The national rehabilitation fund is opening a tender for left above-knee prosthetic legs, complete from thigh socket to foot, with an electronically controlled knee. It's for adults who walk slowly and fall easily, and it would be about 1,500 legs a year. The wearer may weigh 150 kg. The knee must hold 100 Nm in a stumble, bend at least 110° for sitting, and not fold if the electronics or the battery give out. The socket has to take 60 Nm sideways when someone stands on that leg. The tender asks for ISO 10328 structural tests, IP54, 24 hours on a charge and no small plugs to fumble with. They score weight too: 3.0 kg for the whole leg.

It has to work with what the clinics stock: 34 mm shin tube, M6 plates on a 36 mm square, and the common pyramid (25 mm dome radius, 16.5 mm square at the top, flanks drawn in by 14°, M8 set screws). Fitters want at least 6° of tilt each way and 10 mm of forward socket shift. Set the first size with the knee centre 450 mm above the sole. The foot goes into a shoe 275 mm long and 95 mm wide inside, and the knee under trousers, so 80 mm wide at most. The stump is about 100 mm across near its end, 150 mm at the brim and 230 mm long. It swells during the day, so the wearer must be able to adjust the fit one-handed.

The fund's ceiling is €9,000 a leg, so it should cost us under €2,800 to make. We have the usual machining, grinding, sheet-metal, welding and electronics assembly, and regular suppliers for plastics, rubber, foam, composites, forgings, every kind of casting, springs, extrusions, heat treatment and coatings.

## Design

**Holding a knee without driving it**

The wearer weighs 150 × 9.8 = 1,470 N. ISO 10328 loads the heel and the forefoot, and the forefoot is worse: the ball of the foot lies 138 mm ahead of the ankle, which gives 1,470 × 0.138 = 203 Nm there. That is a first estimate: the standard's test forces are higher than body weight, and the sums must be repeated with them. The load line leans back toward the hip, so the moment falls on the way up. The stumble gives 100 Nm at the knee, and standing on one leg 60 Nm at the socket.

First I ask whether a motor should move the knee. If it worked against 30 Nm through 15° at each step, that is 7.9 J, or 11 Wh for 5,000 steps. The cell that fits in the shin holds 3.7 V × 0.9 Ah = 3.3 Wh. So the wearer moves the knee and the electronics only brake it. A magnetic-fluid brake needs current to hold, which is wrong for a flat battery. A hydraulic damper with a shut valve holds without current.

The damper stands in the shin between a pin 22.6 mm from the knee axis and a pivot 146 mm below it. With the knee straight its lever is 21.2 mm, so 100 Nm puts 4.7 kN on the rod. On a 22 mm bore (380 mm²) that is 124 bar. A relief valve opens at 180 bar, 6.8 kN, to protect the pieces in the path as the knee bends. A 16 mm bore would need 235 bar for the stumble and about 340 with the same headroom, above the 280 bar of the check valves. The stroke is 28.7 mm. A sprung floating piston moves 2.1 mm to take the oil that the rod displaces, and a spring under the main piston helps to straighten the knee.

Flexion and extension each get a rotary throttle, turned by a 10 mm gearmotor of 64:1 with 0.02 Nm rated and 0.05 Nm peak. If oil pressed on one side of the valve only, a 3.5 mm feed at 124 bar would push with 119 N. At a friction of 0.15 and 3 mm radius that needs 0.054 Nm, and the motor would stall. A groove therefore leads the pressure round to the far side. What remains is mostly seal drag, to be measured. The valve crosses its 115° in 115 ms.

If the processor fails, a second controller with its own clock shuts the flexion valve. A 0.47 F capacitor feeds that if the cell fails.

**A shin that is mostly hollow**

The frame holds the damper, electronics, knee bearings and tube clamp. Laminated carbon would be lighter, but it means hand work on every frame. Milling can't easily reach the inside. The price decides for an investment casting in A356-T6 with 2.3 mm walls, thickened where shaft, stop pin and damper pivots bear. The wax needs a soluble core. Afterwards the bores, their recesses and two small threads are machined.

The knee head is milled from 7075. Its 12 mm hardened shaft runs in two needle bearings, which share the damper's 6.8 kN, 3.4 kN each. Over their 58 mm spacing 60 Nm sideways adds 1.0 kN to one; the supplier has to confirm that. Straight, the head rests on an 8 mm pin 20 mm ahead of the axis, first through a polyurethane pad and then on two metal lands, so the damper is never the stop. Over the axis caps the knee is 70.6 mm wide.

No cable crosses the knee. A ring magnet in the head turns past a Hall sensor on the frame, and strain gauges above the ankle report load and ankle moment. The gauges' lead runs up the tube to a plug, and the knee's lead has a coil of slack above it, so that plug and bung can be handled outside. The board sits in a moulded carrier ahead of the damper, with its leads potted; motors, cell, lamp and charging coil join at sealed connectors. Charging is inductive, through a puck that a magnet holds on the calf.

**Tube, foot and adapters**

The tube is 7075 with a 2.28 mm wall. It is weakest just above the ankle's spigot, where it is bored out to 29.8 mm: 203 Nm on 1,565 mm³ gives a nominal 130 MPa. The grooves of its length scale are on the front, which toe-off puts in compression. The frame's slit neck takes in 42.5 mm of it. At the ankle it is shrunk onto a 45 mm steel spigot.

Keel and heel springs are one bought carbon module of 154 g; steel leaves of that size would weigh about 780 g. They carry a moulded foam foot, 264 × 89 mm.

One pyramid can only tilt the socket. Two, 95.5 mm apart, also shift it by 95.5 × tan 7° = 11.7 mm while it stays upright. Between their receivers a threaded connector sets rotation, clamped by a collar. A wedge with a T-slot leans the socket by 11.5° and lets it slide 12 mm forward and 2 mm back.

The set screws bear on small spots, so pyramids and receivers want a hard metal. Titanium would save some 40% of their mass, but the price aim decides for stainless 420: turned where the piece is round, investment-cast where the pyramid grows out of a plate.

**A socket that follows the thigh**

A rigid laminated socket fits on the day it is made. I use a large PA6 shell that wraps most of the thigh, a smaller one that closes the outer side, and a lace with a ratchet dial, which one hand can turn. At 1,500 a year moulds suit the shells, strips and cup.

The two struts do different work. The outer one swings on a pin and can't carry sideways moment, so it is die-cast. The inner one takes the whole 60 Nm. At its bolt line the section left is (44 − 3 × 6.4) × 10² / 6 = 413 mm³, or 145 MPa, so it is milled from 7075. Its three M6 bolts act 14.5 mm above the foot's lower edge and see about 1.4 kN each.

A magnet holds the steel tip of the silicone liner.

**Putting it together**

Bearing seats go into the frame first, then the wired and potted carrier. The damper is built and filled under vacuum on the bench, lowered in and pinned. Head, shaft, caps and clamp follow, then tube, foot, adapters and socket. For service, the head cover and axis caps sit on peelable sealant, and alignment needs hex keys, a torque wrench and thread locker.

**Against the brief**

- 150 kg and ISO 10328: missed at the neck by estimate, the rest to be tested. There may be no margin at the tips of the neck's slit relief, estimated at up to 117 MPa under some 141 Nm at toe-off if the clamp alone holds the tube, against the 100 to 110 MPa that the casting endures. The wall round these tips must be thickened until a new estimate with the standard's forces leaves a margin, and the neck then tested with the rest.
- 100 Nm: missed over part of the range. The relief pressure allows it from straight to 67°, but only 66 Nm at 80°, and the damper passes dead centre at 102°. A stumble there ends in a fall, so the damper and its linkage must be laid out anew to hold 100 Nm over the whole bend.
- Bend of 110°: met, 124°.
- No folding on a fault: missed near 102°, where the damper can't help until it is laid out anew, and wherever the flexion valve's motor, driver or lead fails with the valve open. Nothing else shuts it, so the new damper needs a valve that closes without current, by a spring for instance. Otherwise to be tested. The control software is still to be written.
- 60 Nm sideways: to be tested. The strut's static stress is low, but it returns at each step, so the peak at the bolt holes has to be worked out against the fatigue strength of 7075. Strut, socket base and sliding adapter then need a fatigue test.
- 3.0 kg: missed, at an estimated 3.4 kg. Cast aluminium and steel adapters are the reason. Titanium adapters would win back part of it, so I ask the buyer what each 100 g saved may cost.
- 24 hours: to be tested. It allows 900 / 24 = 37.5 mA on average, and the logic supply alone is sized for 50 mA. The software must let the processor sleep between samples, and the average has to be worked out with the valve motors included.
- IP54: to be tested.
- Charging without small plugs: met.
- Clinic parts: met for the 36 mm square and the common pyramid, missed for the 34 mm tube. A plain stock tube fits the neck but has no load gauges, so the knee gets no load signal. The gauged ankle receiver must clamp round such a tube instead of being shrunk in, with a seal that keeps water off the gauges.
- Tilt and shift: met, 7° and 12 mm. At full shift two of the slide's three screws still clamp.
- Knee centre at 450 mm: met.
- Shoe and trousers: met, 264 × 89 mm and 70.6 mm.
- Stump: met. The liner is 103 mm across inside near its end, about 152 mm at the brim, and 232 mm deep up to there.
- One-handed fit: to be tested with wearers.
- €2,800: not costed. The cast frame, stainless adapters, die-cast strut and moulded socket serve it.

The extension spring is also tight: its fatigue safety is an estimated 1.15 over full strokes, and the cylinder has no room for more coils. A broken piece could jam the relief valve open and drop the wearer, so the reworked damper must make that room.

The model that follows has none of these changes yet. Damper, spring, neck and ankle clamp hold up its release, and so do the control software, the open tests and the costing. The weight stays open too until the buyer answers.

design.py (build123d, millimetres) builds the pieces and their assembly, and ends with product, the parts list, where each made piece names the folder of its shop programs. Its other words: bodies: what moves as one, the first standing still; joins: how the copies of a body hold; joints: a tree, each at 0 in the pose drawn; after: joints that move first; holds_by: the pair that keeps a setting, or hand, or load; flexible: thin and springy; stops: copies that meet at the end of a range; loops: pins that close a linkage; springs: their two ends; cables: drawn only; order: each copy with the way it comes from, and how far; show: about six seconds of the product at work; stands: false if it is held, hung or bolted down; mounted: what a wall, door or bench holds; carries: the load of its use; yearly: how many are made in a year; spec: the ratings, loads, sizes and flows of such a product; drives: what moves each axis; tools: tool points with their payload. Part 1 of 4:

FILE: design.py
"""Left above-knee prosthesis: laced socket, adapters, microprocessor knee with hydraulic damper, sensor pylon, spring foot."""

import functools
import math
from bisect import bisect
from itertools import accumulate
from typing import NamedTuple

from build123d import *


def sin(degrees):
    return math.sin(math.radians(degrees))


def cos(degrees):
    return math.cos(math.radians(degrees))


def tan(degrees):
    return math.tan(math.radians(degrees))


SIDES = (-1, 1)  # outer side, inner side; +x points to the heel
GLUE = 0.1  # on the diameter of a bonded seat
RUN = 0.04  # on the diameter of a running fit, off the shaft
PRESS = 0.04  # on the diameter of a press fit, on the shaft
EXPANDED = 0.08  # on the diameter of what spreads in its bore: a sealing plug, a spring pin
LEAD_IN = 0.5
SHUT_OFF = 3  # least lean of an edge along which the halves of a mould shut on each other
SIX_LOBE_HEAD = {3: 5.5, 4: 8.4}  # countersunk screws ISO 14581

# ---- Knee: heights count from the knee axis
KNEE_HEIGHT = 450
FLEXION, WEARER_KG = 124, 150
FRAME_TOP, FRAME_END = 16.5, -233.5
NECK_D, NECK_TOP, NECK_BLEND = 40, -213, 1.5
# height, half width, front, rear, fullness of the front and of the rear
FRAME_ROWS = [(-213, 21, -20.4, 23, 2, 3.1), (-203, 21.2, -21, 23.2, 2, 3.2), (-190, 22, -22.3, 23.3, 2.1, 2.6), (-175, 24.8, -23.8, 25.3, 2.2, 2.3),
              (-160, 27.6, -25.7, 31.7, 2.3, 2.6), (-146, 29.6, -27.6, 38.3, 2.3, 2.7), (-128, 30.8, -29.5, 44.4, 2.3, 2.7), (-108, 31.2, -31.4, 46.5, 2.3, 2.7),
              (-88, 30.6, -33.3, 46.6, 2.3, 2.8), (-70, 29.6, -36, 46.8, 2.4, 3), (-45, 29, -41.3, 47, 2.5, 3.2), (-24, 29.4, -45, 47.2, 2.6, 3.4),
              (-6, 30.1, -46.3, 47.4, 2.7, 3.5), (8, 30.2, -45.9, 47.6, 2.7, 3.5), (21, 29.8, -45, 47.8, 2.7, 3.5)]
FRAME_WALL, TUBE_STOP, TUBE_STOP_D = 2.3, -181, 31  # the frame's inside
ROOM_ROWS = [(TUBE_STOP + 2, 17, -17, 17, 2, 2),
             *((z + 5 * (z > FRAME_TOP), half - FRAME_WALL, front + FRAME_WALL, rear - FRAME_WALL, *fullness) for z, half, front, rear, *fullness in FRAME_ROWS if z > TUBE_STOP + 10)]
PAD_FACE, PAD_UNDER, PAD_END = 24.4, -22, -50  # the cheeks are thick where the knee shaft and the stop pin bear
PIVOT_BOSS_D, PIVOT_BOSS_FOOT_D, PIVOT_BOSS_FACE = 21, 38, 24
CHEEK_START = -12
CHEEK_EDGE = [(CHEEK_START, FRAME_TOP), (-5.5, 17.4), (2, 18.2), (11.5, 14.3), (16.6, 6), (17.2, -2.5), (14, -13), (10.8, -23), (10, -34), (12.3, -45),
              (16.5, -54), (22, -62.5), (28.4, -73), (35.5, -85), (40.5, -92.5), (45, -96), (52, -97.5)]
RIM_R, SLIT, DRAIN_D = 1.4, 2.5, 2.5
RELIEF_TIP, RELIEF_TIP_D, RELIEF_ROOT, RELIEF_WIDTH, RELIEF_FACE = (6.3, -206), 5.2, -209.5, 4, 23

SHAFT_D, SHAFT_BORE, SHAFT_LENGTH, SHAFT_FLAT = 12, 6, 67, 5.4
NEEDLE_D, NEEDLE_WIDTH = 16, 10  # drawn cup needle bearing HK1210
NEEDLE_PRESS, NEEDLE_PLAY, SHAFT_UNDER, SHAFT_SLIP = 0.025, 0.03, 0.005, 0.03  # its seat is R6, for light metal, and the shaft h6
SEAT_D, SEAT_INNER, SEAT_FACE, SEAT_FLANGE_D, SEAT_FLANGE = 20, 24.05, 29.3, 24.5, 3
THRUST_D, THRUST = 19.5, 1
CAP_D, CAP_FACE, CAP_WALL, TAIL_REACH, TAIL_WIDTH, TAIL_FACE = 27, 35.3, 1.1, 25.5, 10.5, 33
CAP_INSIDE_R = 0.8
STOP_RADIUS, STOP_D, STOP_LENGTH = 20, 8, 60  # stop pin, captive under the caps' tails
STOP_BORE, STOP_BOSS_D, STOP_BOSS_FACE = STOP_D - 0.02, 13, 23.4
BUMPER_HALF, BUMPER_THICK, BUMPER_CRADLE, BUMPER_GIVE, LAND_INSIDE = 14.5, 3, 1.1, 0.3, 15
RING_MAGNET_BORE, RING_MAGNET_D, RING_MAGNET_WIDTH = 21, 27, 4
HALL_SIZE, HALL_LEVEL = (4, 3, 0.9), -15.5  # the angle sensor lies outside the ring's rim, where the field turns with the knee

HEAD_HALF, BARREL_R, HUB_R = 23, 18.3, 15.5
NOSE_R, NOSE_TOP, NOSE_UNDER = 25.2, 17, STOP_D / 2 + BUMPER_THICK
NOSE_WALL, NOSE_COVER_HALF, NOSE_COVER_SPAN, NOSE_SCREW_ANGLE, NOSE_SCREW_Y, NOSE_SCREW_SEAT = 1.5, 18.5, (49, 79), 60, 12, 25.8
LUG_RECESS, LUG_RIM = 0.8, 2
LUG_HALF, LUG_R, FORK_HALF, FORK_FLOOR, FORK_TOP = 19, 10, 6.8, 12.2, 15.5
UPPER_PIN, UPPER_PIN_D = (22, 5), 8
UPPER_PIN_GROUND, LUG_BORE = UPPER_PIN_D - 0.02, UPPER_PIN_D - 0.05  # f7 for the wrapped bush, and tight in the lugs
LOCK_ANGLE, LOCK_Y, LOCK_LENGTH, LOCK_MOUTH = 115, 12.5, 12, 21.5  # set screws on the shaft's flats
COVER_TOP, COVER_REAR, COVER_WALL, COVER_LIP, LAMP_AT = 23.5, -21, 2, 2, (-30, 0)

PIVOT = (3, -146)
PIVOT_D, PIVOT_SEAT_D, PIVOT_RING_D, PIVOT_FACE, PIVOT_RING, PIVOT_THREAD = 10, 14, 17, 28.2, 2, 11
PIVOT_CAP_D, PIVOT_CAP_FACE, PIVOT_SOCKET, PIVOT_SOCKET_DEPTH = 11.5, 33, 5, 4

CHARGER_AT, CHARGER_TILT = (37, 0, -167), 18
CHARGER_D, CHARGER_FACE_D, CHARGER_TIP_D, CHARGER_SCREW, CHARGER_WALL, CHARGER_RING_D = 41, 33, 11, 20, 1.5, 17
CHARGER_SCREW_SEAT, CHARGER_STANDOFF, CHARGER_BOSS_D, COIL_LEAD_AT, GROMMET_D, GROMMET_SEAT = 1.5, (7.5, 5), 8, -8, 4.5, -8.4
COIL_D, COIL_BORE, COIL_THICK, PUCK_MAGNET_D, PUCK_MAGNET_HEIGHT = 28, 14, 1.5, 12, 4

CARRIER_AT, CARRIER_TILT = (-22.8, 0, -35), 5  # all of the electronics
BOARD_WIDTH, BOARD_LENGTH, BOARD_THICK, BOARD_GAP, BOARD_HOLE_D = 34, 55, 1, 0.6, 2.2
BOARD_HOLES = [(y, z) for y in (-13.5, 13.5) for z in (-23.5, 23.5)]
FENCE_WALL, LID_THICK, LID_SPACER, BOSS_D, GASKET, GASKET_SQUEEZED = 1.7, 1.5, 1.2, 5.4, 1, 0.7
BOARD_MIDDLE = -(BOARD_LENGTH / 2 + BOARD_GAP + FENCE_WALL)
SHELF_FACE, SHELF_THICK, SHELF_HALF, SHELF_TOP = -28.2, 1.5, 14, 16.3
CELL_SIZE, CELL_MIDDLE, CELL_ROOM, CELL_SWELL, CASE_WALL, CELL_LEAD_X, LEAD_NOTCH = (9, 25, 43), -6.5, 0.4, 0.8, 0.9, 7, (3, 5)
RESERVE_SIZE, RESERVE_AT, VIBRATOR_AT, CONNECTOR_D, CONNECTOR_LENGTH = (14, 21, 3.2), (-5, -18), (9, -24), 4, 18

CLAMP_D, CLAMP_HEIGHT, CLAMP_REAR, CLAMP_REAR_HALF, CLAMP_GAP, CLAMP_HOLLOW_R = 44, 19.5, 31, 17.5, 3, 32
CLAMP_SCREW_X, CLAMP_WAY_D, BARREL_D, BARREL_Y, BARREL_FLAT = 24.8, 9, 8, 11.5, 2
CLAMP_NUT_D, CLAMP_NUT_LENGTH, CLAMP_NUT_WAY_D = 7.5, 12.5, 7.8

# ---- Damper: heights count from the lower pivot, +x points to the valves
DAMPER_LEAN = math.degrees(math.atan2(UPPER_PIN[0] - PIVOT[0], UPPER_PIN[1] - PIVOT[1]))
DAMPER_LENGTH = math.dist(UPPER_PIN, PIVOT)
STROKE = DAMPER_LENGTH - (math.hypot(*PIVOT) - math.hypot(*UPPER_PIN))
BORE, CYLINDER_D, CYLINDER_END, CYLINDER_TOP = 22, 28, -9, 92
CAP_THREAD, CAP_THREAD_LENGTH, CAP_COUNTERBORE, END_COUNTERBORE = 24, 6, 8, 14  # M24 x 1
STEP_BORE, STEP_END = 22.5, 75  # the piston's seal passes the upper port clear of its edge
FLOOR_UNDER, FLOOR_TOP = 19.5, 24
EAR_HALF, EAR_FACE = 6.5, 23.5
BLOCK_UNDER, BLOCK_TOP, BLOCK_REAR, BLOCK_HALF, BLOCK_FLARE = 9, 50, 23, 20, 27
RIB_HALF, RIB_REAR, RIB_TOP = 5, 21, 83
ROW_X, RISER_X, UPPER_RISER_X, VALVE_Y, VALVE_D, VALVE_FOOT = 15.5, 17.2, 16.3, 12.5, 6, 21
RETURN_LEVEL, PORT_LEVEL, UPPER_PORT_LEVEL, GALLERY_D, FEED_D, PLUG_D, PLUG_LENGTH = 17.5, 29.5, 77, 3, 3.5, 4, 3.2
BORE_HONED, SPRING_CUP_D, SPRING_CUP = 32, 20.5, 3
CHECK_D, CHECK_LENGTH, RISER_D, RISER_PLUG_D = 5.5, 7.3, 4, 6
CARTRIDGE_X, CARTRIDGE_THREAD, CARTRIDGE_PITCH, CARTRIDGE_D, REFILL_HEIGHT, RELIEF_HEIGHT, RELIEF_BAR = 4.3, 6, 0.75, 7.5, 4, 11, 180
MOTOR_D, MOTOR_LENGTH, MOTOR_SEAT, BLADE, BLADE_DEPTH, BLADE_SLOT, BLADE_TURN = 10, 24, 44, 1.5, 3, 3.8, 45
VALVE_SWING, VALVE_HEAD_D, VALVE_HEAD_UNDER, NOTCH_FLOOR_R, HOME_PIN_D, HOME_PIN_TIP, HOME_PIN_LEVEL = 115, 9, 40.8, 2.3, 2, 3.1, 42.3
METER_WIDTH, METER_DEPTH, METER_LEVEL, METER_SPAN, VALVE_MOUTH_D = 0.4, 0.55, 30, (10, 74), 7.2
ROD_D, ROD_THREAD, ROD_THREAD_LENGTH, ROD_CONE, ROD_PILOT, ROD_POINT_D, ROD_POINT, ROD_CENTRE_D = 6, 5, 9.5, 30, 1.5, 4, 2.4, 1.6
STUD_THREAD, STUD_PITCH, STUD_LENGTH, ROD_COLLAR_D, ROD_COLLAR = 6, 0.75, 7.5, 9.5, 2
PISTON_TOP, PISTON_HEIGHT, PISTON_PLAY, PISTON_SPIGOT, PISTON_SPIGOT_D = 76, 8.5, 0.3, 2.5, 16.6
GLIDE_GROOVE_D, GLIDE_GROOVE_WIDTH, GLIDE_RING_BORE, GLIDE_LEVEL = 17.1, 2.2, 20.2, -6
BAND_GROOVE_D, BAND_GROOVE_WIDTH, BAND_LEVEL = 18.9, 2.5, -2.25
FLOAT_TOP, FLOAT_HEIGHT, FLOAT_POCKET = 15, 8, 3
FLOAT_TRAVEL = STROKE * (ROD_D / BORE) ** 2  # the reservoir takes the oil that the rod displaces
SEAL_GROOVE_DEPTH, SEAL_GROOVE_WIDTH = 1.2, 2
GLAND_END, GLAND_TOP, GLAND_NECK_D, GLAND_SEAL = 79, 95, 25.6, 81.5
PACKING_D, PACKING_SHOULDER, ROD_WAY_D, ROD_SEAL_LENGTH, WIPER_LENGTH = 10, 91, 6.3, 4, 2.5
ROD_BUSH_D, ROD_BUSH_LENGTH, ROD_BUSH_SEAT = 12, 6, PACKING_SHOULDER - ROD_SEAL_LENGTH - 0.5
SPRING_D, SPRING_WIRE, SPRING_SEAT, SPRING_FREE = 16, 1.6, -6, 27
SPRING_FITTED = FLOAT_TOP - FLOAT_HEIGHT + FLOAT_POCKET - SPRING_SEAT
ASSIST_D, ASSIST_WIRE, ASSIST_COILS, ASSIST_FREE = 20, 1.4, 6.25, 64  # with the reservoir, it straightens the knee with 0.5 N m at the stop and 0.8 N m at 60 degrees
ASSIST_FITTED = PISTON_TOP - PISTON_HEIGHT - FLOOR_TOP
EYE_R, EYE_HALF, EYE_SHANK_D, EYE_REACH, EYE_BUSH_D = 9.5, 6.5, 7.5, 25, 10
ROD_FOOT, ROD_SHOULDER = PISTON_TOP + ROD_COLLAR, DAMPER_LENGTH - EYE_REACH + ROD_PILOT
HOOD_WALL = 1.3
HOOD_ROWS = [(BLOCK_TOP + 0.3, 21, 29), (58, 20.5, 28.4), (70, 19.8, 26.3), (83, 18, 22.9), (CYLINDER_TOP + HOOD_WALL, 16, 19.3)]  # height, half width, rear

# ---- Modular pyramid and receiver: heights count from the centre of the dome
DOME_R, DOME_BASE, DOME_BACK, DOME_BLEND = 25, 17, 10, 3
PYRAMID_TOP, PYRAMID_WIDTH, PYRAMID_FLANK, PYRAMID_ROOT, PYRAMID_ROOT_R, PYRAMID_D = 35.5, 16.5, 14, 23.3, 3, 19
SHANK_END, SHANK_BORE, SHANK_ROOF = -9.5, 14, 15  # the knee pyramid's hollow shank
PLATE_RIM, PLATE_WEB, PLATE_BOSS_D = 2.2, 2.5, 14  # the hollow back of the four-hole plate
VAULT_D, VAULT_CROWN_D, VAULT_TOP = 30, 13, 19  # the hollow under the foot's dome
RECEIVER_BORE, RECEIVER_SEAT_D = 27, 29
RECEIVER_SEAT = math.sqrt(DOME_R**2 - (RECEIVER_BORE / 2) ** 2)
RECEIVER_RIM = math.sqrt(DOME_R**2 - (RECEIVER_SEAT_D / 2) ** 2)
SET_SCREW_LEVEL, ALIGNMENT, SET_SCREW_TURNS = 30.3, 7, 3.6  # M8 at 15 N m, with thread locker
SET_SCREW_TIP = PYRAMID_WIDTH / 2 - (PYRAMID_TOP - SET_SCREW_LEVEL) * tan(PYRAMID_FLANK)

# ---- Adapter stack: heights count from the knee axis
PLATE_CENTRE, SOCKET_TURN = 95.5, 8
RING_D, COUPLING_D, COUPLING_THREAD, COUPLING_FOOT, COUPLING_TOP = 38, 41, 36, 43, 56  # threaded connector M36 x 1.5
COUPLING_BORE, COUPLING_RELIEF = 31, 6
COUPLING_GAP, COUPLING_SLIT, COUPLING_SLIT_END, COLLAR_SLIT, PINCH_Y, PINCH_LEVEL, PINCH_SEAT = 0.2, 3, 40, 2, 23.6, 49.5, 8
COLLAR_D, COLLAR_UNDER, COLLAR_TOP, COLLAR_SCREW_LEVEL, COLLAR_SCREW_TURN, COLLAR_SCREW_SUNK = 56, 39, 62, 48, 25, 0.6
PLATE_SIZE, PLATE_HOLES, PLATE_EDGE = 50, 36, 0.6  # four-hole plate, M6 on a 36 square

# ---- Socket: heights count along its own axis from under the base
SOCKET_AT, SOCKET_LEAN = (-33.5, 0, 109.5), 11.5
SLIDER_FRONT, SLIDER_TOP, SLIDER_NOSE, SLIDER_HALF, SLIDER_WAIST, SLIDER_EDGE = -6.5, -1.7, -16, 29.5, 42, 0.8
RAIL_UNDER, RAIL_SHOULDER, RAIL_HALF, RAIL_NECK_HALF, SLOT_END = -12.9, -6.3, 21, 18, 45
SHIFT, SHIFT_PIN_D, SHIFT_PIN_SEAT, RAIL_WALL, RAIL_POCKET_HALF, RAIL_POCKET_TOP = (-2, 12), 4, 7, 4, 13, -2
SLIDER_SCREWS, SLIDER_SCREW_LEVEL = [0.5 + 15.3 * k for k in range(3)], -8.8
BASE_HALF, BASE_UNDER, BASE_FLOOR, BASE_EDGE_R, BASE_CORNER = 36, -1.5, 6, 8, 5
HORN_TOP, HORN_TIP, HORN_LEAN = 30, 2, 3
HINGE_Y, HINGE_LEVEL, HINGE_R, HINGE_PIN_D, FINGER_END, FINGER_PITCH, FINGER_WIDTH = 52, 17.5, 5, 4, 11, 20.5, 10
POST_HALF, POST_BLEND, POST_SCREWS, POST_SCREW_LEVEL = 26, 3, (-14, 0, 14), 13  # the base's post, to which the fixed strut is bolted
FLANGE_HALF, FLANGE_THICK, FLANGE_BLEND, FLANGE_SPOT_D, FLANGE_SPOT = 22, 10, 2.5, 11.5, 0.5  # the fixed strut's foot
SPINE_WAIST, SPINE_HALF, SPINE_TIP_HALF, SPINE_TIP_THICK = 48, 16, 12.5, 5  # the fixed strut above its foot
FLUTE_START, FLUTE_HALF, FLUTE_BLEND = 32, 8, 4  # the channel in its back
BASE_POCKETS, BASE_POCKET_DEPTH = [(-32, -16, -33, -6), (-9, 32, -43, -21), (19, 31, -17, 13)], 4.5  # under the cup, x from and to, y from and to
CUP_SCREWS = [(-29, -39), (-15, -39), (-29, 39), (-29, 30)]  # the inner pair stands clear of the post
CUP_WALL, CUP_NOTCH, CUP_RIM, CUP_PEAK, CUP_BEAD, CUP_BEAD_WIDTH, CUP_LIP, CUP_SCREW_SUNK = 2.5, 33, 22, 36, 0.8, 4.5, 2, 2
LOCK_MAGNET_D, LOCK_MAGNET_HEIGHT, LOCK_PROUD, LOCK_SEAT_BLEND, KEEPER_D, KEEPER_THICK = 25, 7, 1, 4, 30, 3
SHELL_R, SHELL_LEVEL, SHELL_TAPER, SHELL_WALL, SHELL_SHIFT = 60, 42, 6.6, 2.5, 3.5
SHELL_UNDER, BRIM, BRIM_FALL, BRIM_FLARE_R, BRIM_FLARE = 39, 248, (0.25, 0.2), 10, 60
GAP_MIDDLE, GAP_HALF = -28, 19
TONGUE_SPAN, TONGUE_UNDER, TONGUE_TOP, TONGUE_EDGE_R = (-60, 42), 44, 246, 2
STRUT_HALF, STRUT_THICK, STRUT_TOP, STRUT_CURVED, STRUT_CORNER = 25.5, 3.5, 172, 38, 14
STRUT_SCREWS, STRUT_SCREW_SUNK, SHELL_HOLE_D = [54 + 18 * k for k in range(7)], 0.8, 5.7
BORDER_WIDTH, BORDER_HEIGHT = 8, 0.7
STRUT_TICKS, STRUT_TICK_R = [STRUT_TOP - 10 * k for k in range(1, 6)], 13.5
STRIP_WIDTH, STRIP_THICK, STRIP_TOP, CHANNEL_DEPTH = 25, 3.5, 243, 1.7
STRIP_FLARE, STRIP_FLARE_LEVELS, STRIP_BEVEL = 11, (176, 206), (6, 1.1)
NOTCH_LEVELS, NOTCH_DEPTH = [51.5 + 20 * k for k in range(6)] + [192], 8.5
WINDOW_LEVELS, WINDOW_X = [62 + 20 * k for k in range(9)], 15.5
DIAL_LEVEL, DIAL_TURN, DIAL_D, DIAL_PAD_D, DIAL_PAD, DIAL_FLANGE_D = 205, -25.5, 30, 47, 1.5, 52
GUIDE_LEVEL, GUIDE_R, GUIDE_LENGTH, GUIDE_WIDTH, GUIDE_THICK = 141.5, 68.5, 31, 15, 3
LINER_WALL, LINER_TAPER, LINER_TOP = 2.5, 0.3, 260  # it thins toward its top

# ---- Pylon: heights count from the knee axis
PYLON_D, PYLON_BORE, PYLON_TOP, PYLON_END = 34, 29.4, -191, -346  # modular tube, 34 mm
PYLON_SEAT, PYLON_LEAD_D, BUNG_WALL, BUNG_DEPTH = 29.8, 3, 1.5, 7
SLACK_R, SLACK_PITCH, SLACK_LEVEL = 12, 3.3, -178  # the coil of the knee's lead above the bung
TICK_PITCH, TICK_FIRST, TICK_COUNT = 5, 10, 29
ANKLE_CENTRE, ANKLE_D, PYLON_RING = -391, 42, 4
SPIGOT_LENGTH, SPIGOT_SHRINK, SPIGOT_BORE = 45, 0.06, 27.4
SENSOR_BORE, SENSOR_FLOOR, AMPLIFIER_D, AMPLIFIER_LEVEL = 25, 39, 26, 56
GAUGE_TURNS, GAUGE_PAD, GAUGE_LEVEL, ANKLE_ROOF = (-18, 18, 162, 198), 10.8, 43, 37.5

# ---- Foot: heights count from the floor
FOOT_RIM, FOOT_WIDEST, TOE_OUT = 74, 13, 13
# length, outer side, inner side, sole, top, fullness above and below
FOOT_ROWS = [(-170, -38, 37, 2.5, 25, (2.8, 3.5)), (-148, -46, 40, 0.8, 32, (2.6, 4)), (-128, -48, 41, 0, 39, (2.3, 4)), (-100, -45, 39, 1.5, 50, (2.2, 4)),
             (-76, -42, 36, 3.2, 64, (2.3, 4)), (-50, -39, 35, 3.6, 85, (2.6, 4)), (-15, -37.5, 36, 2.2, 106, (3.2, 4)), (18, -36, 35, 0, 116, (3.3, 3.6)), (66, -34, 34, 0, 122, (3.2, 3.2))]
TOES = [(-198, 24.5, 29, 26), (-193, 2.5, 17, 21.5), (-186, -12, 16, 20.5), (-177, -25.5, 15, 20), (-165, -37.5, 15, 20)]  # tip, middle, width, top
INSOLE, RIM_EDGE = 8, 2.5
OPENING = [(-53, 0), (-44, 18), (-20, 26.5), (10, 28), (33, 23.5), (44, 13), (48, 0)]
FOOT_BOLTS, FOOT_WASHER = [(26, side * 10) for side in SIDES], 1.6
FOOT_PLATE_FRONT, FOOT_PLATE_NOSE_R, SPRING_CORNER, SPRING_PLAY = -22, 21, 14, 0.2
KEEL_TOP = KNEE_HEIGHT + ANKLE_CENTRE + DOME_BACK
KEEL_THICK, KEEL_WIDTH, KEEL_REAR, KEEL_KNEE, KEEL_BALL, KEEL_TIP, TIP_THICK = 6.6, 43, 38, -32, -138, -163, 3.5
HEEL_THICK, HEEL_WIDTH, HEEL_KNEE, HEEL_BEND, HEEL_BEND_R, HEEL_PAD, HEEL_TIP = 6.4, 40, -26, (-47, 31.5), 13.5, 32, 52
HEEL_TOP = KEEL_TOP - KEEL_THICK


# ---------------------------------------------------------------- outlines, holes and lofts
def outline(points, plane=Plane.XY, corners=None):
    """A closed outline. (u, v, r) is reached by an arc, counterclockwise if r is positive; corners: {place in the list: radius}."""
    edges = []
    for a, b in zip(points, points[1:] + points[:1]):
        start, end = Vector(*a[:2]), Vector(*b[:2])
        if len(b) > 2:
            chord = end - start
            rise = math.copysign(abs(b[2]) - math.sqrt(max(b[2] ** 2 - chord.length**2 / 4, 0)), b[2])
            edges.append(Edge.make_three_point_arc(start, (start + end) / 2 + Vector(chord.Y, -chord.X).normalized() * rise, end))
        else:
            edges.append(Edge.make_line(start, end))
    if sum(a[0] * b[1] - b[0] * a[1] for a, b in zip(points, points[1:] + points[:1])) < 0:
        edges = [Edge.make_line(e @ 1, e @ 0) if e.geom_type == GeomType.LINE else Edge.make_three_point_arc(e @ 1, e @ 0.5, e @ 0) for e in reversed(edges)]
    face = Face(Wire(edges))
    for k, radius in (corners or {}).items():
        face = face.fillet_2d(radius, [min(face.vertices(), key=lambda v: math.dist((v.X, v.Y), points[k][:2]))])
    return plane * face


def half_section(points):
    """What is revolved about z: (radius, height) round the section."""
    return outline(points, Plane.XZ)


def mirrored(points):
    """Points on the +v side, then the same on the -v side on the way back."""
    return points + [(u, -v) for u, v in reversed(points) if v]


def polar(radius, angle):
    """(x, z) at an angle from the upright, toward the heel."""
    return radius * sin(angle), radius * cos(angle)


class Drilling(NamedTuple):
    at: tuple
    along: tuple
    d: float  # a thread's major diameter
    depth: float  # of the full diameter
    pitch: float = 0
    thread: float = 0  # tapped length
    sink: float = 0
    reamed: bool = False
    flat: bool = False


def drilled(holes):
    """The room that each drill, tap and countersink takes."""
    rooms = []
    for hole in holes:
        r, core = hole.d / 2, (hole.d - hole.pitch) / 2
        mouth = [(hole.sink / 2, -1), (hole.sink / 2, 0), (r, hole.sink / 2 - r)] if hole.sink else [(r, -1)]
        thread = [(r, hole.thread), (core, hole.thread)] if hole.pitch else []
        points = [(0, -1), *mouth, *thread, (core, hole.depth), (0, hole.depth + (0 if hole.flat else core / tan(59)))]
        rooms.append(Plane(hole.at, z_dir=hole.along) * Solid.revolve(half_section(points), 360, Axis.Z))
    return rooms


def section(x, y0, y1, z0, z1, n, mid, slope):
    """The outline across X at x: y0 to y1 wide at height mid, z0 to z1 high. n: 2 an ellipse, 6 nearly square, (above, below). Both halves lean in by slope."""
    y, half, edges = (y0 + y1) / 2, (y1 - y0) / 2, []
    for high, power in zip((z1 - mid, z0 - mid), n):
        lean = min(slope * abs(high), 0.6 * half)
        turns = [k * math.pi / 400 for k in range(401)]
        rise = [abs(math.sin(t)) ** (2 / power) if 0 < k < 400 else 0 for k, t in enumerate(turns)]
        fine = [Vector(x, y + (half - lean * r) * math.copysign(abs(math.cos(t)) ** (2 / power), math.cos(t)), mid + high * r) for t, r in zip(turns, rise)]
        run = [0, *accumulate((b - a).length for a, b in zip(fine, fine[1:]))]
        spots = [(bisect(run, s := run[-1] * k / 12) - 1, s) for k in range(1, 12)]
        points = [fine[0], *(fine[i] + (fine[i + 1] - fine[i]) * ((s - run[i]) / (run[i + 1] - run[i])) for i, s in spots), fine[-1]]
        ways = [Vector(0, -lean, way * high).normalized() * (run[-1] / 12) for way in (1, -1)]
        edges.append(Edge.make_spline(points, ways, parameters=list(range(13)), scale=False))
    return Wire(edges)


def domed(row, depth):
    """Rows that close an end over depth."""
    x, y0, y1, z0, z1, n, mid = row
    y = (y0 + y1) / 2
    return [(x + depth * (1 - math.sqrt(1 - f * f)), y + (y0 - y) * f, y + (y1 - y) * f, mid + (z0 - mid) * f, mid + (z1 - mid) * f, n, mid)
            for f in (0.12, 0.2, 0.3, 0.4, 0.5, 0.6, 0.7, 0.8, 0.87, 0.93, 0.97, 0.99, 1)]


def even(rows, count):
    """Rows at even steps, on curves that pass through the given ones and never overshoot them."""
    flat = [(*r[:5], *r[5], r[6]) for r in rows]
    steps = [math.hypot(b[0] - a[0], max(abs(v - u) for u, v in zip(a[1:5], b[1:5]))) for a, b in zip(flat, flat[1:])]
    rates = [[(v - u) / h for u, v in zip(a, b)] for a, b, h in zip(flat, flat[1:], steps)]
    slopes = [rates[0], *([2 * p * q / (p + q) if p * q > 0 else 0 for p, q in zip(a, b)] for a, b in zip(rates, rates[1:])), rates[-1]]
    out = []
    for i in range(count):
        s, k = i * sum(steps) / (count - 1), 0
        while k < len(steps) - 1 and s > steps[k]:
            s, k = s - steps[k], k + 1
        t, h = s / steps[k], steps[k]
        r = [(1 + 2 * t) * (1 - t) ** 2 * a + t * (1 - t) ** 2 * h * p + t * t * (3 - 2 * t) * b + t * t * (t - 1) * h * q
             for a, b, p, q in zip(flat[k], flat[k + 1], slopes[k], slopes[k + 1])]
        out.append((*r[:5], (r[5], r[6]), r[7]))
    return out


def body(rows, start=0, end=0, draft=1.0, count=18, at=Plane.XY):
    """A smooth solid along X through rows (x, y0, y1, z0, z1, n, mid); start and end dome it over that depth."""
    rows = (domed(rows[0], start) if start else rows[:1]) + rows[1:-1] + (domed(rows[-1], -end)[::-1] if end else rows[-1:])
    return Solid.make_loft([at * section(*row, tan(draft)) for row in even(rows, count)])


def upright(rows, **words):
    """A smooth solid along z through rows (height, half width, front, rear, fullness of the front and of the rear)."""
    return body([(z, -half, half, front, rear, (n_rear, n_front), 0) for z, half, front, rear, n_front, n_rear in rows],
                at=Plane((0, 0, 0), x_dir=(0, 0, 1), z_dir=(1, 0, 0)), **words)


LOW, HIGH = (Align.CENTER, Align.CENTER, Align.MIN), (Align.CENTER, Align.CENTER, Align.MAX)


def across(x, y, z, side=1):
    """A place whose z axis lies along the knee axis, toward one side."""
    return Location(Plane((x, y, z), x_dir=(1, 0, 0), z_dir=(0, side, 0)))


def aimed(at, way):
    return Location(Plane(at, z_dir=way))


# ---------------------------------------------------------------- knee frame and what it carries
CHARGER = Location(Plane(CHARGER_AT, x_dir=(0, 1, 0), z_dir=(cos(CHARGER_TILT), 0, -sin(CHARGER_TILT))))
CARRIER = Location(Plane(CARRIER_AT, x_dir=(0, 1, 0), z_dir=(cos(CARRIER_TILT), 0, sin(CARRIER_TILT))))


def spot(place, *point):
    return tuple((place * Pos(*point)).position)


def way(place, *direction):
    return tuple((place * Pos(*direction)).position - place.position)


FRAME_HOLES = [Drilling(spot(CHARGER, 0, side * CHARGER_SCREW, 1 - depth), way(CHARGER, 0, 0, -1), 3, 11, 0.5, 10) for side, depth in zip(SIDES, CHARGER_STANDOFF)]
FRAME_HOLES += [Drilling(spot(CHARGER, 0, COIL_LEAD_AT, -6), way(CHARGER, 0, 0, -1), GROMMET_D, 9)]  # way of the coil's plug


@functools.cache
def frame_skin():
    return upright(FRAME_ROWS)


@functools.cache
def frame_room():
    with BuildPart() as room:
        add(upright(ROOM_ROWS))
        for side in SIDES:
            pad = [(PAD_FACE, 30), (PAD_FACE, PAD_UNDER), (PAD_FACE + 3, PAD_END), (40, PAD_END), (40, 30)]
            extrude(outline([(side * y, z) for y, z in pad], Plane.YZ), amount=60, both=True, mode=Mode.SUBTRACT)
            with Locations(across(PIVOT[0], side * PIVOT_BOSS_FACE, PIVOT[1], side)):
                Cone(PIVOT_BOSS_D / 2, PIVOT_BOSS_FOOT_D / 2, 5, align=LOW, mode=Mode.SUBTRACT)
            with Locations(across(-STOP_RADIUS, side * STOP_BOSS_FACE, 0, side)):
                Cone(STOP_BOSS_D / 2, STOP_BOSS_D / 2 + 3, 3, align=LOW, mode=Mode.SUBTRACT)
        with Locations(CHARGER * Pos(0, CHARGER_SCREW, -CHARGER_STANDOFF[1])):
            Cone(CHARGER_BOSS_D / 2 - 1, CHARGER_BOSS_D / 2 + 1, 5, align=HIGH, mode=Mode.SUBTRACT)
    return room.part


def clamp_slit():
    """The slit of the tube clamp with its Y-shaped relief; its walls run toward the pylon's axis."""
    with BuildSketch(Plane.YZ) as slit:
        with Locations((0, RELIEF_ROOT)):
            Rectangle(SLIT, RELIEF_ROOT - FRAME_END + 2, align=(Align.CENTER, Align.MAX))
        for side in SIDES:
            tip = (side * RELIEF_TIP[0], RELIEF_TIP[1])
            SlotCenterPoint((tip[0] / 2, (tip[1] + RELIEF_ROOT) / 2), tip, RELIEF_WIDTH)
            with Locations(tip):
                Circle(RELIEF_TIP_D / 2)
        fillet(slit.vertices().filter_by(lambda v: abs(v.X) < 0.01).sort_by(Axis.Y)[-1], 5)
    return Solid.make_loft([slit.sketch.wire().transform_geometry(Matrix([[1, 0, 0, x], [0, x / RELIEF_FACE, 0, 0], [0, 0, 1, 0]])) for x in (12, 30)], ruled=True)


def calf_opening():
    """All that lies above and behind the frame's rim, seen from the side."""
    rim = Edge.make_spline([Vector(*p) for p in CHEEK_EDGE])
    rest = Wire.make_polygon([CHEEK_EDGE[-1], (CHEEK_EDGE[-1][0], 40), (-60, 40), (-60, FRAME_TOP), CHEEK_EDGE[0]], close=False)
    return Plane.XZ * Face(Wire([rim, *rest.edges()]))


def frame_body():
    """The frame before it is hollowed."""
    r, shoulder = NECK_D / 2, NECK_TOP + NECK_BLEND - 0.3
    with BuildPart() as frame:
        add(frame_skin())
        with Locations((0, 0, FRAME_END)):
            Cylinder(r + 0.2, NECK_TOP - FRAME_END + 2, align=LOW)
        revolve(outline([(r, FRAME_END - 1), (30, FRAME_END - 1), (30, shoulder + 1), (r, shoulder)], Plane.XZ, {3: NECK_BLEND}), Axis.Z, mode=Mode.SUBTRACT)
        extrude(calf_opening(), amount=40, both=True, mode=Mode.SUBTRACT)
        fillet([edge for edge in frame.faces(Select.LAST).sort_by(SortBy.AREA).filter_by(GeomType.EXTRUSION)[-1].edges() if edge.bounding_box().size.Z > 1], RIM_R)
        add(clamp_slit(), mode=Mode.SUBTRACT)
    return frame.part


def neck_room(stock=0):
    """The pylon's seat up to its stop. A groove drains the shin into the clamp's slit"""
    with BuildPart() as room:
        with Locations((0, 0, FRAME_END)):
            Cylinder(PYLON_D / 2 - stock, TUBE_STOP - FRAME_END - stock, align=LOW)
            Cylinder(TUBE_STOP_D / 2, ROOM_ROWS[0][0] - FRAME_END + 1, align=LOW)
        with Locations((PYLON_D / 2 - 0.3, 0, RELIEF_ROOT)):
            Cylinder(DRAIN_D / 2, PYLON_TOP + 4 - RELIEF_ROOT, align=LOW)
    return room.part


def make_frame():
    with BuildPart() as frame:
        add(frame_body())
        add(frame_room(), mode=Mode.SUBTRACT)
        add(neck_room(), mode=Mode.SUBTRACT)
        with Locations((0, 0, FRAME_END)):
            Cone(PYLON_D / 2 + LEAD_IN, PYLON_D / 2 - LEAD_IN, 2 * LEAD_IN, align=LOW, mode=Mode.SUBTRACT)
        for x, z, d in ((0, 0, SEAT_D), (-STOP_RADIUS, 0, STOP_BORE), (*PIVOT, PIVOT_SEAT_D)):
            with Locations(across(x, 0, z)):
                Cylinder(d / 2, 80, mode=Mode.SUBTRACT)
        for side in SIDES:
            for x, z, face, d in ((0, 0, SEAT_FACE, SEAT_FLANGE_D), (*PIVOT, PIVOT_FACE, PIVOT_RING_D)):
                with Locations(across(x, side * face, z, side)):
                    Cylinder(d / 2 + 0.2, 6, align=LOW, mode=Mode.SUBTRACT)
        add(drilled(FRAME_HOLES), mode=Mode.SUBTRACT)
    return frame.part


def ring(bore, outside, low, high, edge=0.3):
    """The section of a plain ring with broken edges."""
    a, b = bore / 2, outside / 2
    return [(a, low + edge), (a + edge, low), (b - edge, low), (b, low + edge), (b, high - edge), (b - edge, high), (a + edge, high), (a, high - edge)]


def flanged(bore, outside, flange_d, low, face, flange_top, edge=0.4):
    """The section of a bush with a flange at its top."""
    a, b, c = bore / 2, outside / 2, flange_d / 2
    return [(a, low + 0.3), (a + 0.3, low), (b - 0.4, low), (b, low + 0.4), (b, face), (c, face), (c, flange_top - edge), (c - edge, flange_top)]


BEARING_SEAT = flanged(NEEDLE_D - NEEDLE_PRESS, SEAT_D - GLUE, SEAT_FLANGE_D, SEAT_INNER, SEAT_FACE, SEAT_FACE + SEAT_FLANGE) + [
    (SEAT_D / 2, SEAT_FACE + SEAT_FLANGE), (SEAT_D / 2, SEAT_INNER + NEEDLE_WIDTH), (NEEDLE_D / 2 + 0.5, SEAT_INNER + NEEDLE_WIDTH), ((NEEDLE_D - NEEDLE_PRESS) / 2, SEAT_INNER + NEEDLE_WIDTH - 0.5)]
PIVOT_SEAT = flanged(PIVOT_D, PIVOT_SEAT_D - GLUE, PIVOT_RING_D, EAR_FACE + 0.1, PIVOT_FACE, PIVOT_FACE + PIVOT_RING, 1) + [
    (PIVOT_D / 2 + 0.4, PIVOT_FACE + PIVOT_RING), (PIVOT_D / 2, PIVOT_FACE + PIVOT_RING - 0.4)]


def make_bearing_seat():
    with BuildPart() as seat:
        revolve(half_section(BEARING_SEAT), Axis.Z)
    return seat.part


def make_pivot_seat():
    with BuildPart() as seat:
        revolve(half_section(PIVOT_SEAT), Axis.Z)
    return seat.part


def teardrop(inset, plane):
    """The outline of an axis cap, a little inside its round part."""
    r, half, end = CAP_D / 2 - 0.6 - inset, TAIL_WIDTH / 2 - inset, TAIL_WIDTH / 2 - TAIL_REACH
    x = -math.sqrt(r * r - half * half)
    return outline([(x, -half), (r, 0, r), (x, half, r), (end, half), (end, -half, half)], plane, {0: 11 + inset, 2: 11 + inset})


def cheek_flank():
    """The frame's side, seen from above: the rim of an axis cap follows it."""
    return outline([(-45, 0), (30, 0), (30, 30.3), (0, 30.3), (-15, 29.85, 250), (-30, 26.6, 52), (-45, 26.6)], Plane.XZ)


def make_axis_cap():
    """z counts from the knee's middle plane."""
    r, under, inner = CAP_D / 2, 26, (SEAT_FLANGE_D + GLUE) / 2
    with BuildPart() as cap:
        revolve(outline([(0, under), (r + 0.1, under), (r - 0.1, CAP_FACE), (0, CAP_FACE)], Plane.XZ, {2: 1.8}), Axis.Z)
        loft([teardrop(inset, Plane.XY.offset(z)) for inset, z in ((-0.1, under), (0.1, TAIL_FACE - 1.2), (0.5, TAIL_FACE - 0.4), (1.3, TAIL_FACE))], ruled=True)
        room = [(0, under), (inner + 0.15, under), (inner, SEAT_FACE + 1), (inner, SEAT_FACE + SEAT_FLANGE), (inner - 0.5, CAP_FACE - CAP_WALL), (0, CAP_FACE - CAP_WALL)]
        revolve(outline(room, Plane.XZ, {4: CAP_INSIDE_R}), Axis.Z, mode=Mode.SUBTRACT)
        with BuildSketch(Plane.XY.offset(under)):
            with Locations((-19, 0)):
                SlotOverall(10.8, STOP_D + 0.5)
        extrude(amount=TAIL_FACE - 1.5 - under, taper=1, mode=Mode.SUBTRACT)
        fillet(cap.edges(Select.LAST).group_by(Axis.Z)[-1], CAP_INSIDE_R)
        with Locations((-STOP_RADIUS, 0, STOP_LENGTH / 2 + 0.3)):  # keeps the stop pin in the middle
            Cone(0.7, 0.9, 1.5, align=LOW)
        extrude(cheek_flank(), amount=20, both=True, mode=Mode.SUBTRACT)
        for radius in (5.5, 9.5):
            revolve(half_section([(radius, CAP_FACE - 0.2), (radius + 0.5, CAP_FACE + 0.1), (radius - 0.5, CAP_FACE + 0.1)]), Axis.Z, mode=Mode.SUBTRACT)
        with Locations((0, 0, CAP_FACE + 0.8)):
            Sphere(1, mode=Mode.SUBTRACT)
    return cap.part


PIVOT_END = PIVOT_FACE + PIVOT_RING + 0.2

PIVOT_PIN = [(0, EAR_FACE - PIVOT_THREAD), (3.3, EAR_FACE - PIVOT_THREAD), (4, EAR_FACE - PIVOT_THREAD + 0.7), (4, EAR_FACE - 1.6), (3.3, EAR_FACE - 1.6), (3.3, EAR_FACE),
             ((PIVOT_D - RUN) / 2 - 0.3, EAR_FACE), ((PIVOT_D - RUN) / 2, EAR_FACE + 0.3), ((PIVOT_D - RUN) / 2, PIVOT_END - 0.3), ((PIVOT_D - RUN) / 2 - 0.3, PIVOT_END), (0, PIVOT_END)]
PIVOT_PIN_HOLE = Drilling((0, 0, PIVOT_END), (0, 0, -1), PIVOT_SOCKET, PIVOT_SOCKET_DEPTH + 0.3)


def make_pivot_pin():
    """Screws into the damper's ear with M8 x 1 and thread locker."""
    with BuildPart() as pin:
        revolve(half_section(PIVOT_PIN), Axis.Z)
        add(drilled([PIVOT_PIN_HOLE]), mode=Mode.SUBTRACT)
        with BuildSketch(Plane.XY.offset(PIVOT_END)):
            RegularPolygon(PIVOT_SOCKET / 2 + 0.01, 6, major_radius=False)
        extrude(amount=-PIVOT_SOCKET_DEPTH, mode=Mode.SUBTRACT)
    return pin.part


def make_pivot_cap():
    """A soft bung whose stem is squeezed into the pin's hexagon."""
    r, stem, crown = PIVOT_CAP_D / 2, PIVOT_SOCKET / 2 + 0.25, 0.5
    with BuildPart() as cap:
        revolve(half_section([(0, PIVOT_END - 0.5), (1.2, PIVOT_END - 0.5), (1.3, PIVOT_END - 3), (stem - 0.3, PIVOT_END - 3), (stem, PIVOT_END - 2.6), (stem, PIVOT_END), (r, PIVOT_END),
                              (r - 0.05, PIVOT_END + 0.8), (r - 1.2, PIVOT_CAP_FACE - crown, 1.5), (2, PIVOT_CAP_FACE, 12), (0, PIVOT_CAP_FACE)]), Axis.Z)
    return cap.part


def cover_body(inset, under):
    """The head cover's dome, or the room in it."""
    _, half, front, _, n, _ = FRAME_ROWS[-1]
    levels = ((under, 0.5), (FRAME_TOP + 2.2, 1.4), (FRAME_TOP + 4.5, 4), (COVER_TOP - 0.8, 8.5), (COVER_TOP, 14))
    rows = [(z - inset * k / 4, half - step - inset * (2.2 - k * 0.4), front + step + inset * (2.2 - k * 0.4), 20, n, 4) for k, (z, step) in enumerate(levels)]
    return upright(rows, draft=0, count=9)


def cover_plan(inset):
    """What the head and its adapter need free, seen from above."""
    x, r, half = COVER_REAR - inset, 22.4 + inset, HEAD_HALF + 0.8 + inset
    y = math.sqrt(r * r - x * x)
    return outline([(30, -half), (30, half), (x, half), (x, y), (x, -y, r), (x, -half)], Plane.XY.offset(10), {2: 4 + inset, 5: 4 + inset})


def make_head_cover():
    _, half, front, _, n, _ = ROOM_ROWS[-1]
    with BuildPart(mode=Mode.PRIVATE) as room:
        add(cover_body(COVER_WALL, FRAME_TOP - 0.5))
        extrude(cover_plan(COVER_WALL), amount=20, taper=-1, mode=Mode.SUBTRACT)
        with Locations(Location((COVER_REAR - COVER_WALL - 0.4, 0, FRAME_TOP), (0, -1.5, 0))):
            Box(80, 80, 80, align=(Align.MIN, Align.CENTER, Align.CENTER), mode=Mode.SUBTRACT)
    with BuildPart(mode=Mode.PRIVATE) as lip:  # locates it in the frame
        add(upright([(z, half - 0.3, front + 0.4, 20, n, 4) for z in (FRAME_TOP - COVER_LIP, FRAME_TOP + 0.6)], draft=0, count=2))
        add(upright([(z, half - 1.2, front + 1.3, 20, n, 4) for z in (FRAME_TOP - COVER_LIP - 1, FRAME_TOP + 2)], draft=0, count=2), mode=Mode.SUBTRACT)
        with Locations(Location((COVER_REAR - 6, 0, FRAME_TOP), (0, 1.5, 0))):
            Box(80, 80, 80, align=(Align.MIN, Align.CENTER, Align.CENTER), mode=Mode.SUBTRACT)
    with BuildPart() as cover:
        add(cover_body(0, FRAME_TOP))
        extrude(cover_plan(0), amount=20, taper=-1, mode=Mode.SUBTRACT)
        extrude(outline([(CHEEK_START, 10), (30, 10), (30, 30), (-28, 30), (-28, COVER_TOP + 1.5), (CHEEK_START, FRAME_TOP + 1.2)], Plane.XZ), amount=40, both=True, mode=Mode.SUBTRACT)
        add(room.part, mode=Mode.SUBTRACT)
        add(lip.part)
        with Locations((*LAMP_AT, FRAME_TOP)):
            Cylinder(1.5, 10, align=LOW, mode=Mode.SUBTRACT)
    return cover.part


def diamond(d, tip_d, z):
    """The charging receiver's outline: a circle drawn out to two round tips."""
    r, tip = d / 2, tip_d / 2
    s = (r - tip) / CHARGER_SCREW
    c = math.sqrt(1 - s * s)
    a, b = (r * c, r * s), (tip * c, CHARGER_SCREW + tip * s)
    return outline([(a[0], -a[1]), (*a, r), b, (-b[0], b[1], tip), (-a[0], a[1]), (-a[0], -a[1], r), (-b[0], -b[1]), (b[0], -b[1], tip)], Plane.XY.offset(z))


def charger_body(inset):
    return Solid.make_loft([diamond(d - 2 * inset, tip - 2 * inset, z).outer_wire() for d, tip, z in (
        (CHARGER_D + 0.6, CHARGER_TIP_D + 0.6, -22), (CHARGER_D - 0.4, CHARGER_TIP_D - 0.4, -3.6 - inset / 2), (CHARGER_D - 2.4, CHARGER_TIP_D - 1.4, -1.7 - inset * 0.8),
        (CHARGER_FACE_D, CHARGER_TIP_D - 3.4, -inset))], ruled=True)


def make_charging_receiver():
    """z counts from its face."""
    with BuildPart() as receiver:
        add(charger_body(0))
        add(charger_body(CHARGER_WALL), mode=Mode.SUBTRACT)
        with Locations([(0, side * CHARGER_SCREW, -0.5) for side in SIDES]):
            Cone(3.2, 4.2, 14, align=HIGH)
        add(CHARGER.inverse() * frame_skin(), mode=Mode.SUBTRACT)
        for side in SIDES:
            add(drilled([Drilling((0, side * CHARGER_SCREW, -CHARGER_SCREW_SEAT), (0, 0, -1), 3.4, 14, sink=SIX_LOBE_HEAD[3])]), mode=Mode.SUBTRACT)
            with Locations((0, side * CHARGER_SCREW, -CHARGER_SCREW_SEAT)):
                Cylinder(SIX_LOBE_HEAD[3] / 2 + 0.35, 3, align=LOW, mode=Mode.SUBTRACT)
        revolve(half_section([(0, -0.3), (14.3, -0.3), (15, 0.1), (0, 0.1)]), Axis.Z, mode=Mode.SUBTRACT)  # seat of the charging puck
        revolve(half_section([(CHARGER_RING_D / 2, -0.5), (CHARGER_RING_D / 2 + 0.6, -0.2), (CHARGER_RING_D / 2 - 0.6, -0.2)]), Axis.Z, mode=Mode.SUBTRACT)
        with Locations((0, 0, 2.4)):
            Sphere(3, mode=Mode.SUBTRACT)
    return receiver.part


FENCE_HALF = BOARD_WIDTH / 2 + BOARD_GAP + FENCE_WALL
BOARD_FRONT = -(LID_THICK + LID_SPACER + BOARD_THICK)
BOSSES = [(x, BOARD_MIDDLE + y) for x, y in BOARD_HOLES]
FENCE_TOP = -LID_THICK - GASKET_SQUEEZED
SOUND_PORT, SOUND_PORT_D, SEAL_WASHER, SEAL_WASHER_SQUEEZED = (-13, BOARD_MIDDLE + 6.5), 4, 0.6, 0.5
CABLE_WAY = [(-10.5, -7), (10.5, -7), (11.5, -25), (-11.5, -25)]


def make_carrier():
    """A fence with four bosses, bonded to the frame's front wall, and a shelf for the cell and its case. z counts from the lid's face."""
    with BuildPart() as carrier:
        with BuildSketch(Plane.XY.offset(FENCE_TOP)):
            with Locations((0, BOARD_MIDDLE)):
                RectangleRounded(2 * FENCE_HALF, -2 * BOARD_MIDDLE, 3)
        extrude(amount=-20, taper=0.6)
        with BuildSketch(Plane.XY.offset(FENCE_TOP)):
            with Locations((0, BOARD_MIDDLE)):
                RectangleRounded(BOARD_WIDTH + 2 * BOARD_GAP, BOARD_LENGTH + 2 * BOARD_GAP, 1.3)
        extrude(amount=-20, taper=-0.6, mode=Mode.SUBTRACT)
        for x, y in BOSSES:
            with Locations((x, y, BOARD_FRONT)):
                Cone(BOSS_D / 2 - 0.25, BOSS_D / 2, 18, align=HIGH)
            with BuildSketch(Plane.XY.offset(BOARD_FRONT)):
                with Locations((x + math.copysign(3.2, x), y)):
                    Rectangle(3, 1.5)
            extrude(amount=-18, taper=0.6)
            with Locations((x, y, BOARD_FRONT)):
                Cone(1.05, 0.85, 20, align=HIGH, mode=Mode.SUBTRACT)
        shelf = Plane((SHELF_FACE, 0, 0), x_dir=(0, 1, 0), z_dir=(1, 0, 0))
        extrude(CARRIER.inverse() * outline([(-SHELF_HALF, CARRIER_AT[2] - 1.2), (SHELF_HALF, CARRIER_AT[2] - 1.2), (SHELF_HALF, SHELF_TOP), (-SHELF_HALF, SHELF_TOP)], shelf, {2: 3, 3: 3}),
                amount=SHELF_THICK, dir=way(CARRIER.inverse(), 1, 0, 0))
        for y in (0, 2 * BOARD_MIDDLE):
            extrude(outline(CABLE_WAY, Plane.XZ.offset(-y)), amount=2.6, both=True, mode=Mode.SUBTRACT)
        add(CARRIER.inverse() * frame_room(), mode=Mode.INTERSECT)
    return carrier.part


def make_carrier_lid():
    with BuildPart() as lid:
        with BuildSketch():
            with Locations((0, BOARD_MIDDLE)):
                RectangleRounded(2 * FENCE_HALF, -2 * BOARD_MIDDLE, 3)
        extrude(amount=-LID_THICK)
        with Locations(BOSSES):
            Cylinder(BOSS_D / 2, LID_THICK + LID_SPACER, align=HIGH)
            Hole(1.25)
        with Locations(SOUND_PORT):  # behind the beeper, under a membrane
            Hole(SOUND_PORT_D / 2)
    return lid.part


def case_body(out):
    """The cell's case, or the room in it: out from the cell all round. z counts from the shelf."""
    thick, width, length = CELL_SIZE
    with BuildPart() as case:
        with BuildSketch():
            RectangleRounded(width + 2 * out, length + 2 * out, 2 + out)
        extrude(amount=thick + CELL_SWELL + out, taper=1)
        fillet(case.edges().group_by(Axis.Z)[-1], out)
    return case.part


def lead_notch(more=0):
    """The way of the cell's leads through the upper wall of its case."""
    inner, (width, height) = CELL_SIZE[2] / 2 + CELL_ROOM, LEAD_NOTCH
    flank = [(0, width / 2 + height * tan(SHUT_OFF)), (height, width / 2)]
    notch = outline([(CELL_LEAD_X + x, z) for z, x in mirrored(flank)], Plane.XZ.offset(0.1 + more - inner))
    return Solid.extrude(notch, (0, CASE_WALL + 0.1 + 2 * more, 0))


def make_cell_case():
    """Sealed onto the shelf, it keeps water and knocks off the cell."""
    with BuildPart() as case:
        add(case_body(CELL_ROOM + CASE_WALL))
        add(case_body(CELL_ROOM), mode=Mode.SUBTRACT)
        add(lead_notch(0.1), mode=Mode.SUBTRACT)
    return case.part


def make_main_board():
    with BuildPart() as board:
        with BuildSketch():
            RectangleRounded(BOARD_WIDTH, BOARD_LENGTH, 2)
            with Locations(BOARD_HOLES):
                Circle(BOARD_HOLE_D / 2, mode=Mode.SUBTRACT)
        extrude(amount=BOARD_THICK)
    return board.part


CLAMP_HOLES = [Drilling((CLAMP_SCREW_X, side * CLAMP_D / 2, CLAMP_HEIGHT / 2), (0, -side, 0), d, depth, flat=True)
               for side in SIDES for d, depth in ((CLAMP_WAY_D, CLAMP_D / 2 - BARREL_Y), (CLAMP_NUT_WAY_D, CLAMP_D / 2))]


def clamp_plan():
    """A ring drawn out to two round lugs, with a hollow between them."""
    r, lean, hollow = CLAMP_D / 2, 8, BARREL_Y - 2
    tangent = (r * sin(lean), r * cos(lean))
    return outline([(CLAMP_REAR, -CLAMP_REAR_HALF), (CLAMP_REAR, -hollow), (CLAMP_REAR, hollow, -CLAMP_HOLLOW_R), (CLAMP_REAR, CLAMP_REAR_HALF), tangent, (-r, 0, r), (tangent[0], -tangent[1], r)],
                   corners={0: 6.5, 3: 6.5, 1: 8, 2: 8})


def make_tube_clamp():
    """A screw from each side draws its lug onto the sleeve nut, which lies across the slit."""
    with BuildPart() as clamp:
        extrude(clamp_plan(), amount=CLAMP_HEIGHT)
        chamfer(clamp.edges().filter_by(Plane.XY), 0.4)
        Cylinder(NECK_D / 2 + 0.02, CLAMP_HEIGHT, align=LOW, mode=Mode.SUBTRACT)
        Box(40, CLAMP_GAP, CLAMP_HEIGHT, align=(Align.MIN, Align.CENTER, Align.MIN), mode=Mode.SUBTRACT)
        with Locations([(CLAMP_SCREW_X, side * BARREL_Y) for side in SIDES]):
            Cylinder(BARREL_D / 2, CLAMP_HEIGHT, align=LOW, mode=Mode.SUBTRACT)
        add(drilled(CLAMP_HOLES), mode=Mode.SUBTRACT)
    return clamp.part


def pin(d, low, high, edge=0.4):
    """The section of a plain pin with chamfered ends."""
    return [(0, low), (d / 2 - edge, low), (d / 2, low + edge), (d / 2, high - edge), (d / 2 - edge, high), (0, high)]


CLAMP_BARREL = pin(BARREL_D - 0.1, 0.5 - CLAMP_HEIGHT / 2, CLAMP_HEIGHT / 2 - 0.5)
BARREL_HOLE = Drilling((0, BARREL_FLAT, 0), (0, -1, 0), 5.2, BARREL_D)
CLAMP_NUT = ring(5, CLAMP_NUT_D, -CLAMP_NUT_LENGTH / 2, CLAMP_NUT_LENGTH / 2)


def make_clamp_barrel():
    """Rocks in the clamp's lug, so that the screw's head bears flat."""
    with BuildPart() as barrel:
        revolve(half_section(CLAMP_BARREL), Axis.Z)
        with Locations((0, BARREL_FLAT, 0)):
            Box(BARREL_D, BARREL_D, CLAMP_WAY_D, align=(Align.CENTER, Align.MIN, Align.CENTER), mode=Mode.SUBTRACT)
        add(drilled([BARREL_HOLE]), mode=Mode.SUBTRACT)
    return barrel.part


def make_clamp_nut():
    with BuildPart() as nut:
        revolve(half_section(CLAMP_NUT), Axis.Z)
    return nut.part


# ---------------------------------------------------------------- knee head
LOCK_WAY = (sin(LOCK_ANGLE), 0, cos(LOCK_ANGLE))
HEAD_LOCKS = [Drilling((LOCK_MOUTH * LOCK_WAY[0], side * LOCK_Y, LOCK_MOUTH * LOCK_WAY[2]), tuple(-v for v in LOCK_WAY), 5, LOCK_MOUTH - 2, 0.8, LOCK_MOUTH - 4) for side in SIDES]
SHANK_HOLE = Drilling((0, 0, DOME_R), (0, 0, -1), PYRAMID_D, DOME_R - SHANK_END, flat=True)
NOSE = Rot(0, -NOSE_SCREW_ANGLE, 0)
NOSE_SCREWS = [NOSE * Pos(0, side * NOSE_SCREW_Y, NOSE_SCREW_SEAT) for side in SIDES]
NOSE_COVER_HOLES = [Drilling((0, side * NOSE_SCREW_Y, NOSE_SCREW_SEAT), (0, 0, -1), 2.4, 3, sink=4.5) for side in SIDES]
NOSE_THREADS = [Drilling(spot(place, 0, 0, -1), way(place, 0, 0, -1), 2, 7, 0.4, 6) for place in NOSE_SCREWS]


def nose_section(out):
    """Across the head's nose, out from its face."""
    side, front = 1 - BARREL_R - out, 1.2 - NOSE_R - out
    return outline([(0, 1 - HEAD_HALF), (side, 1 - HEAD_HALF), (front, -15, -9), (front, 15, -94), (side, HEAD_HALF - 1, -9), (0, HEAD_HALF - 1)])


def stop_path():
    """The room in which the stop pin swings: from under the nose to the face that ends flexion."""
    under, last = STOP_D / 2 - BUMPER_CRADLE, 270 - FLEXION
    radial, ahead = Vector(polar(1, last)), Vector(polar(1, last - 90)) * (STOP_D / 2)
    inner, outer = (radial * t + ahead for t in (math.sqrt(HUB_R**2 - (STOP_D / 2) ** 2), 32))
    return outline([(-32, under), (-32, -32), (outer.X, -32), (outer.X, outer.Y), (inner.X, inner.Y), (-math.sqrt(HUB_R**2 - under**2), under, -HUB_R)],
                   Plane.XZ, {4: 4.1, 5: 4.1})


def bumper_pocket():
    return outline([(-LAND_INSIDE, -STOP_D), (LAND_INSIDE, -STOP_D), (LAND_INSIDE, NOSE_UNDER), (-LAND_INSIDE, NOSE_UNDER)], Plane.YZ.offset(-HUB_R - 0.2), {2: 2.6, 3: 2.6})


def lug_recess(side):
    (x, z), r, hub = UPPER_PIN, LUG_R - LUG_RIM, BARREL_R + 0.2
    lower, upper = ((math.sqrt(hub**2 - level**2), level) for level in (z - r, z + r))
    return outline([(*lower, -hub), (x, z - r), (x + r, z, r), (x, z + r, r), upper], Plane.XZ.offset(-side * LUG_HALF), {0: 1.3, 4: 1.3})
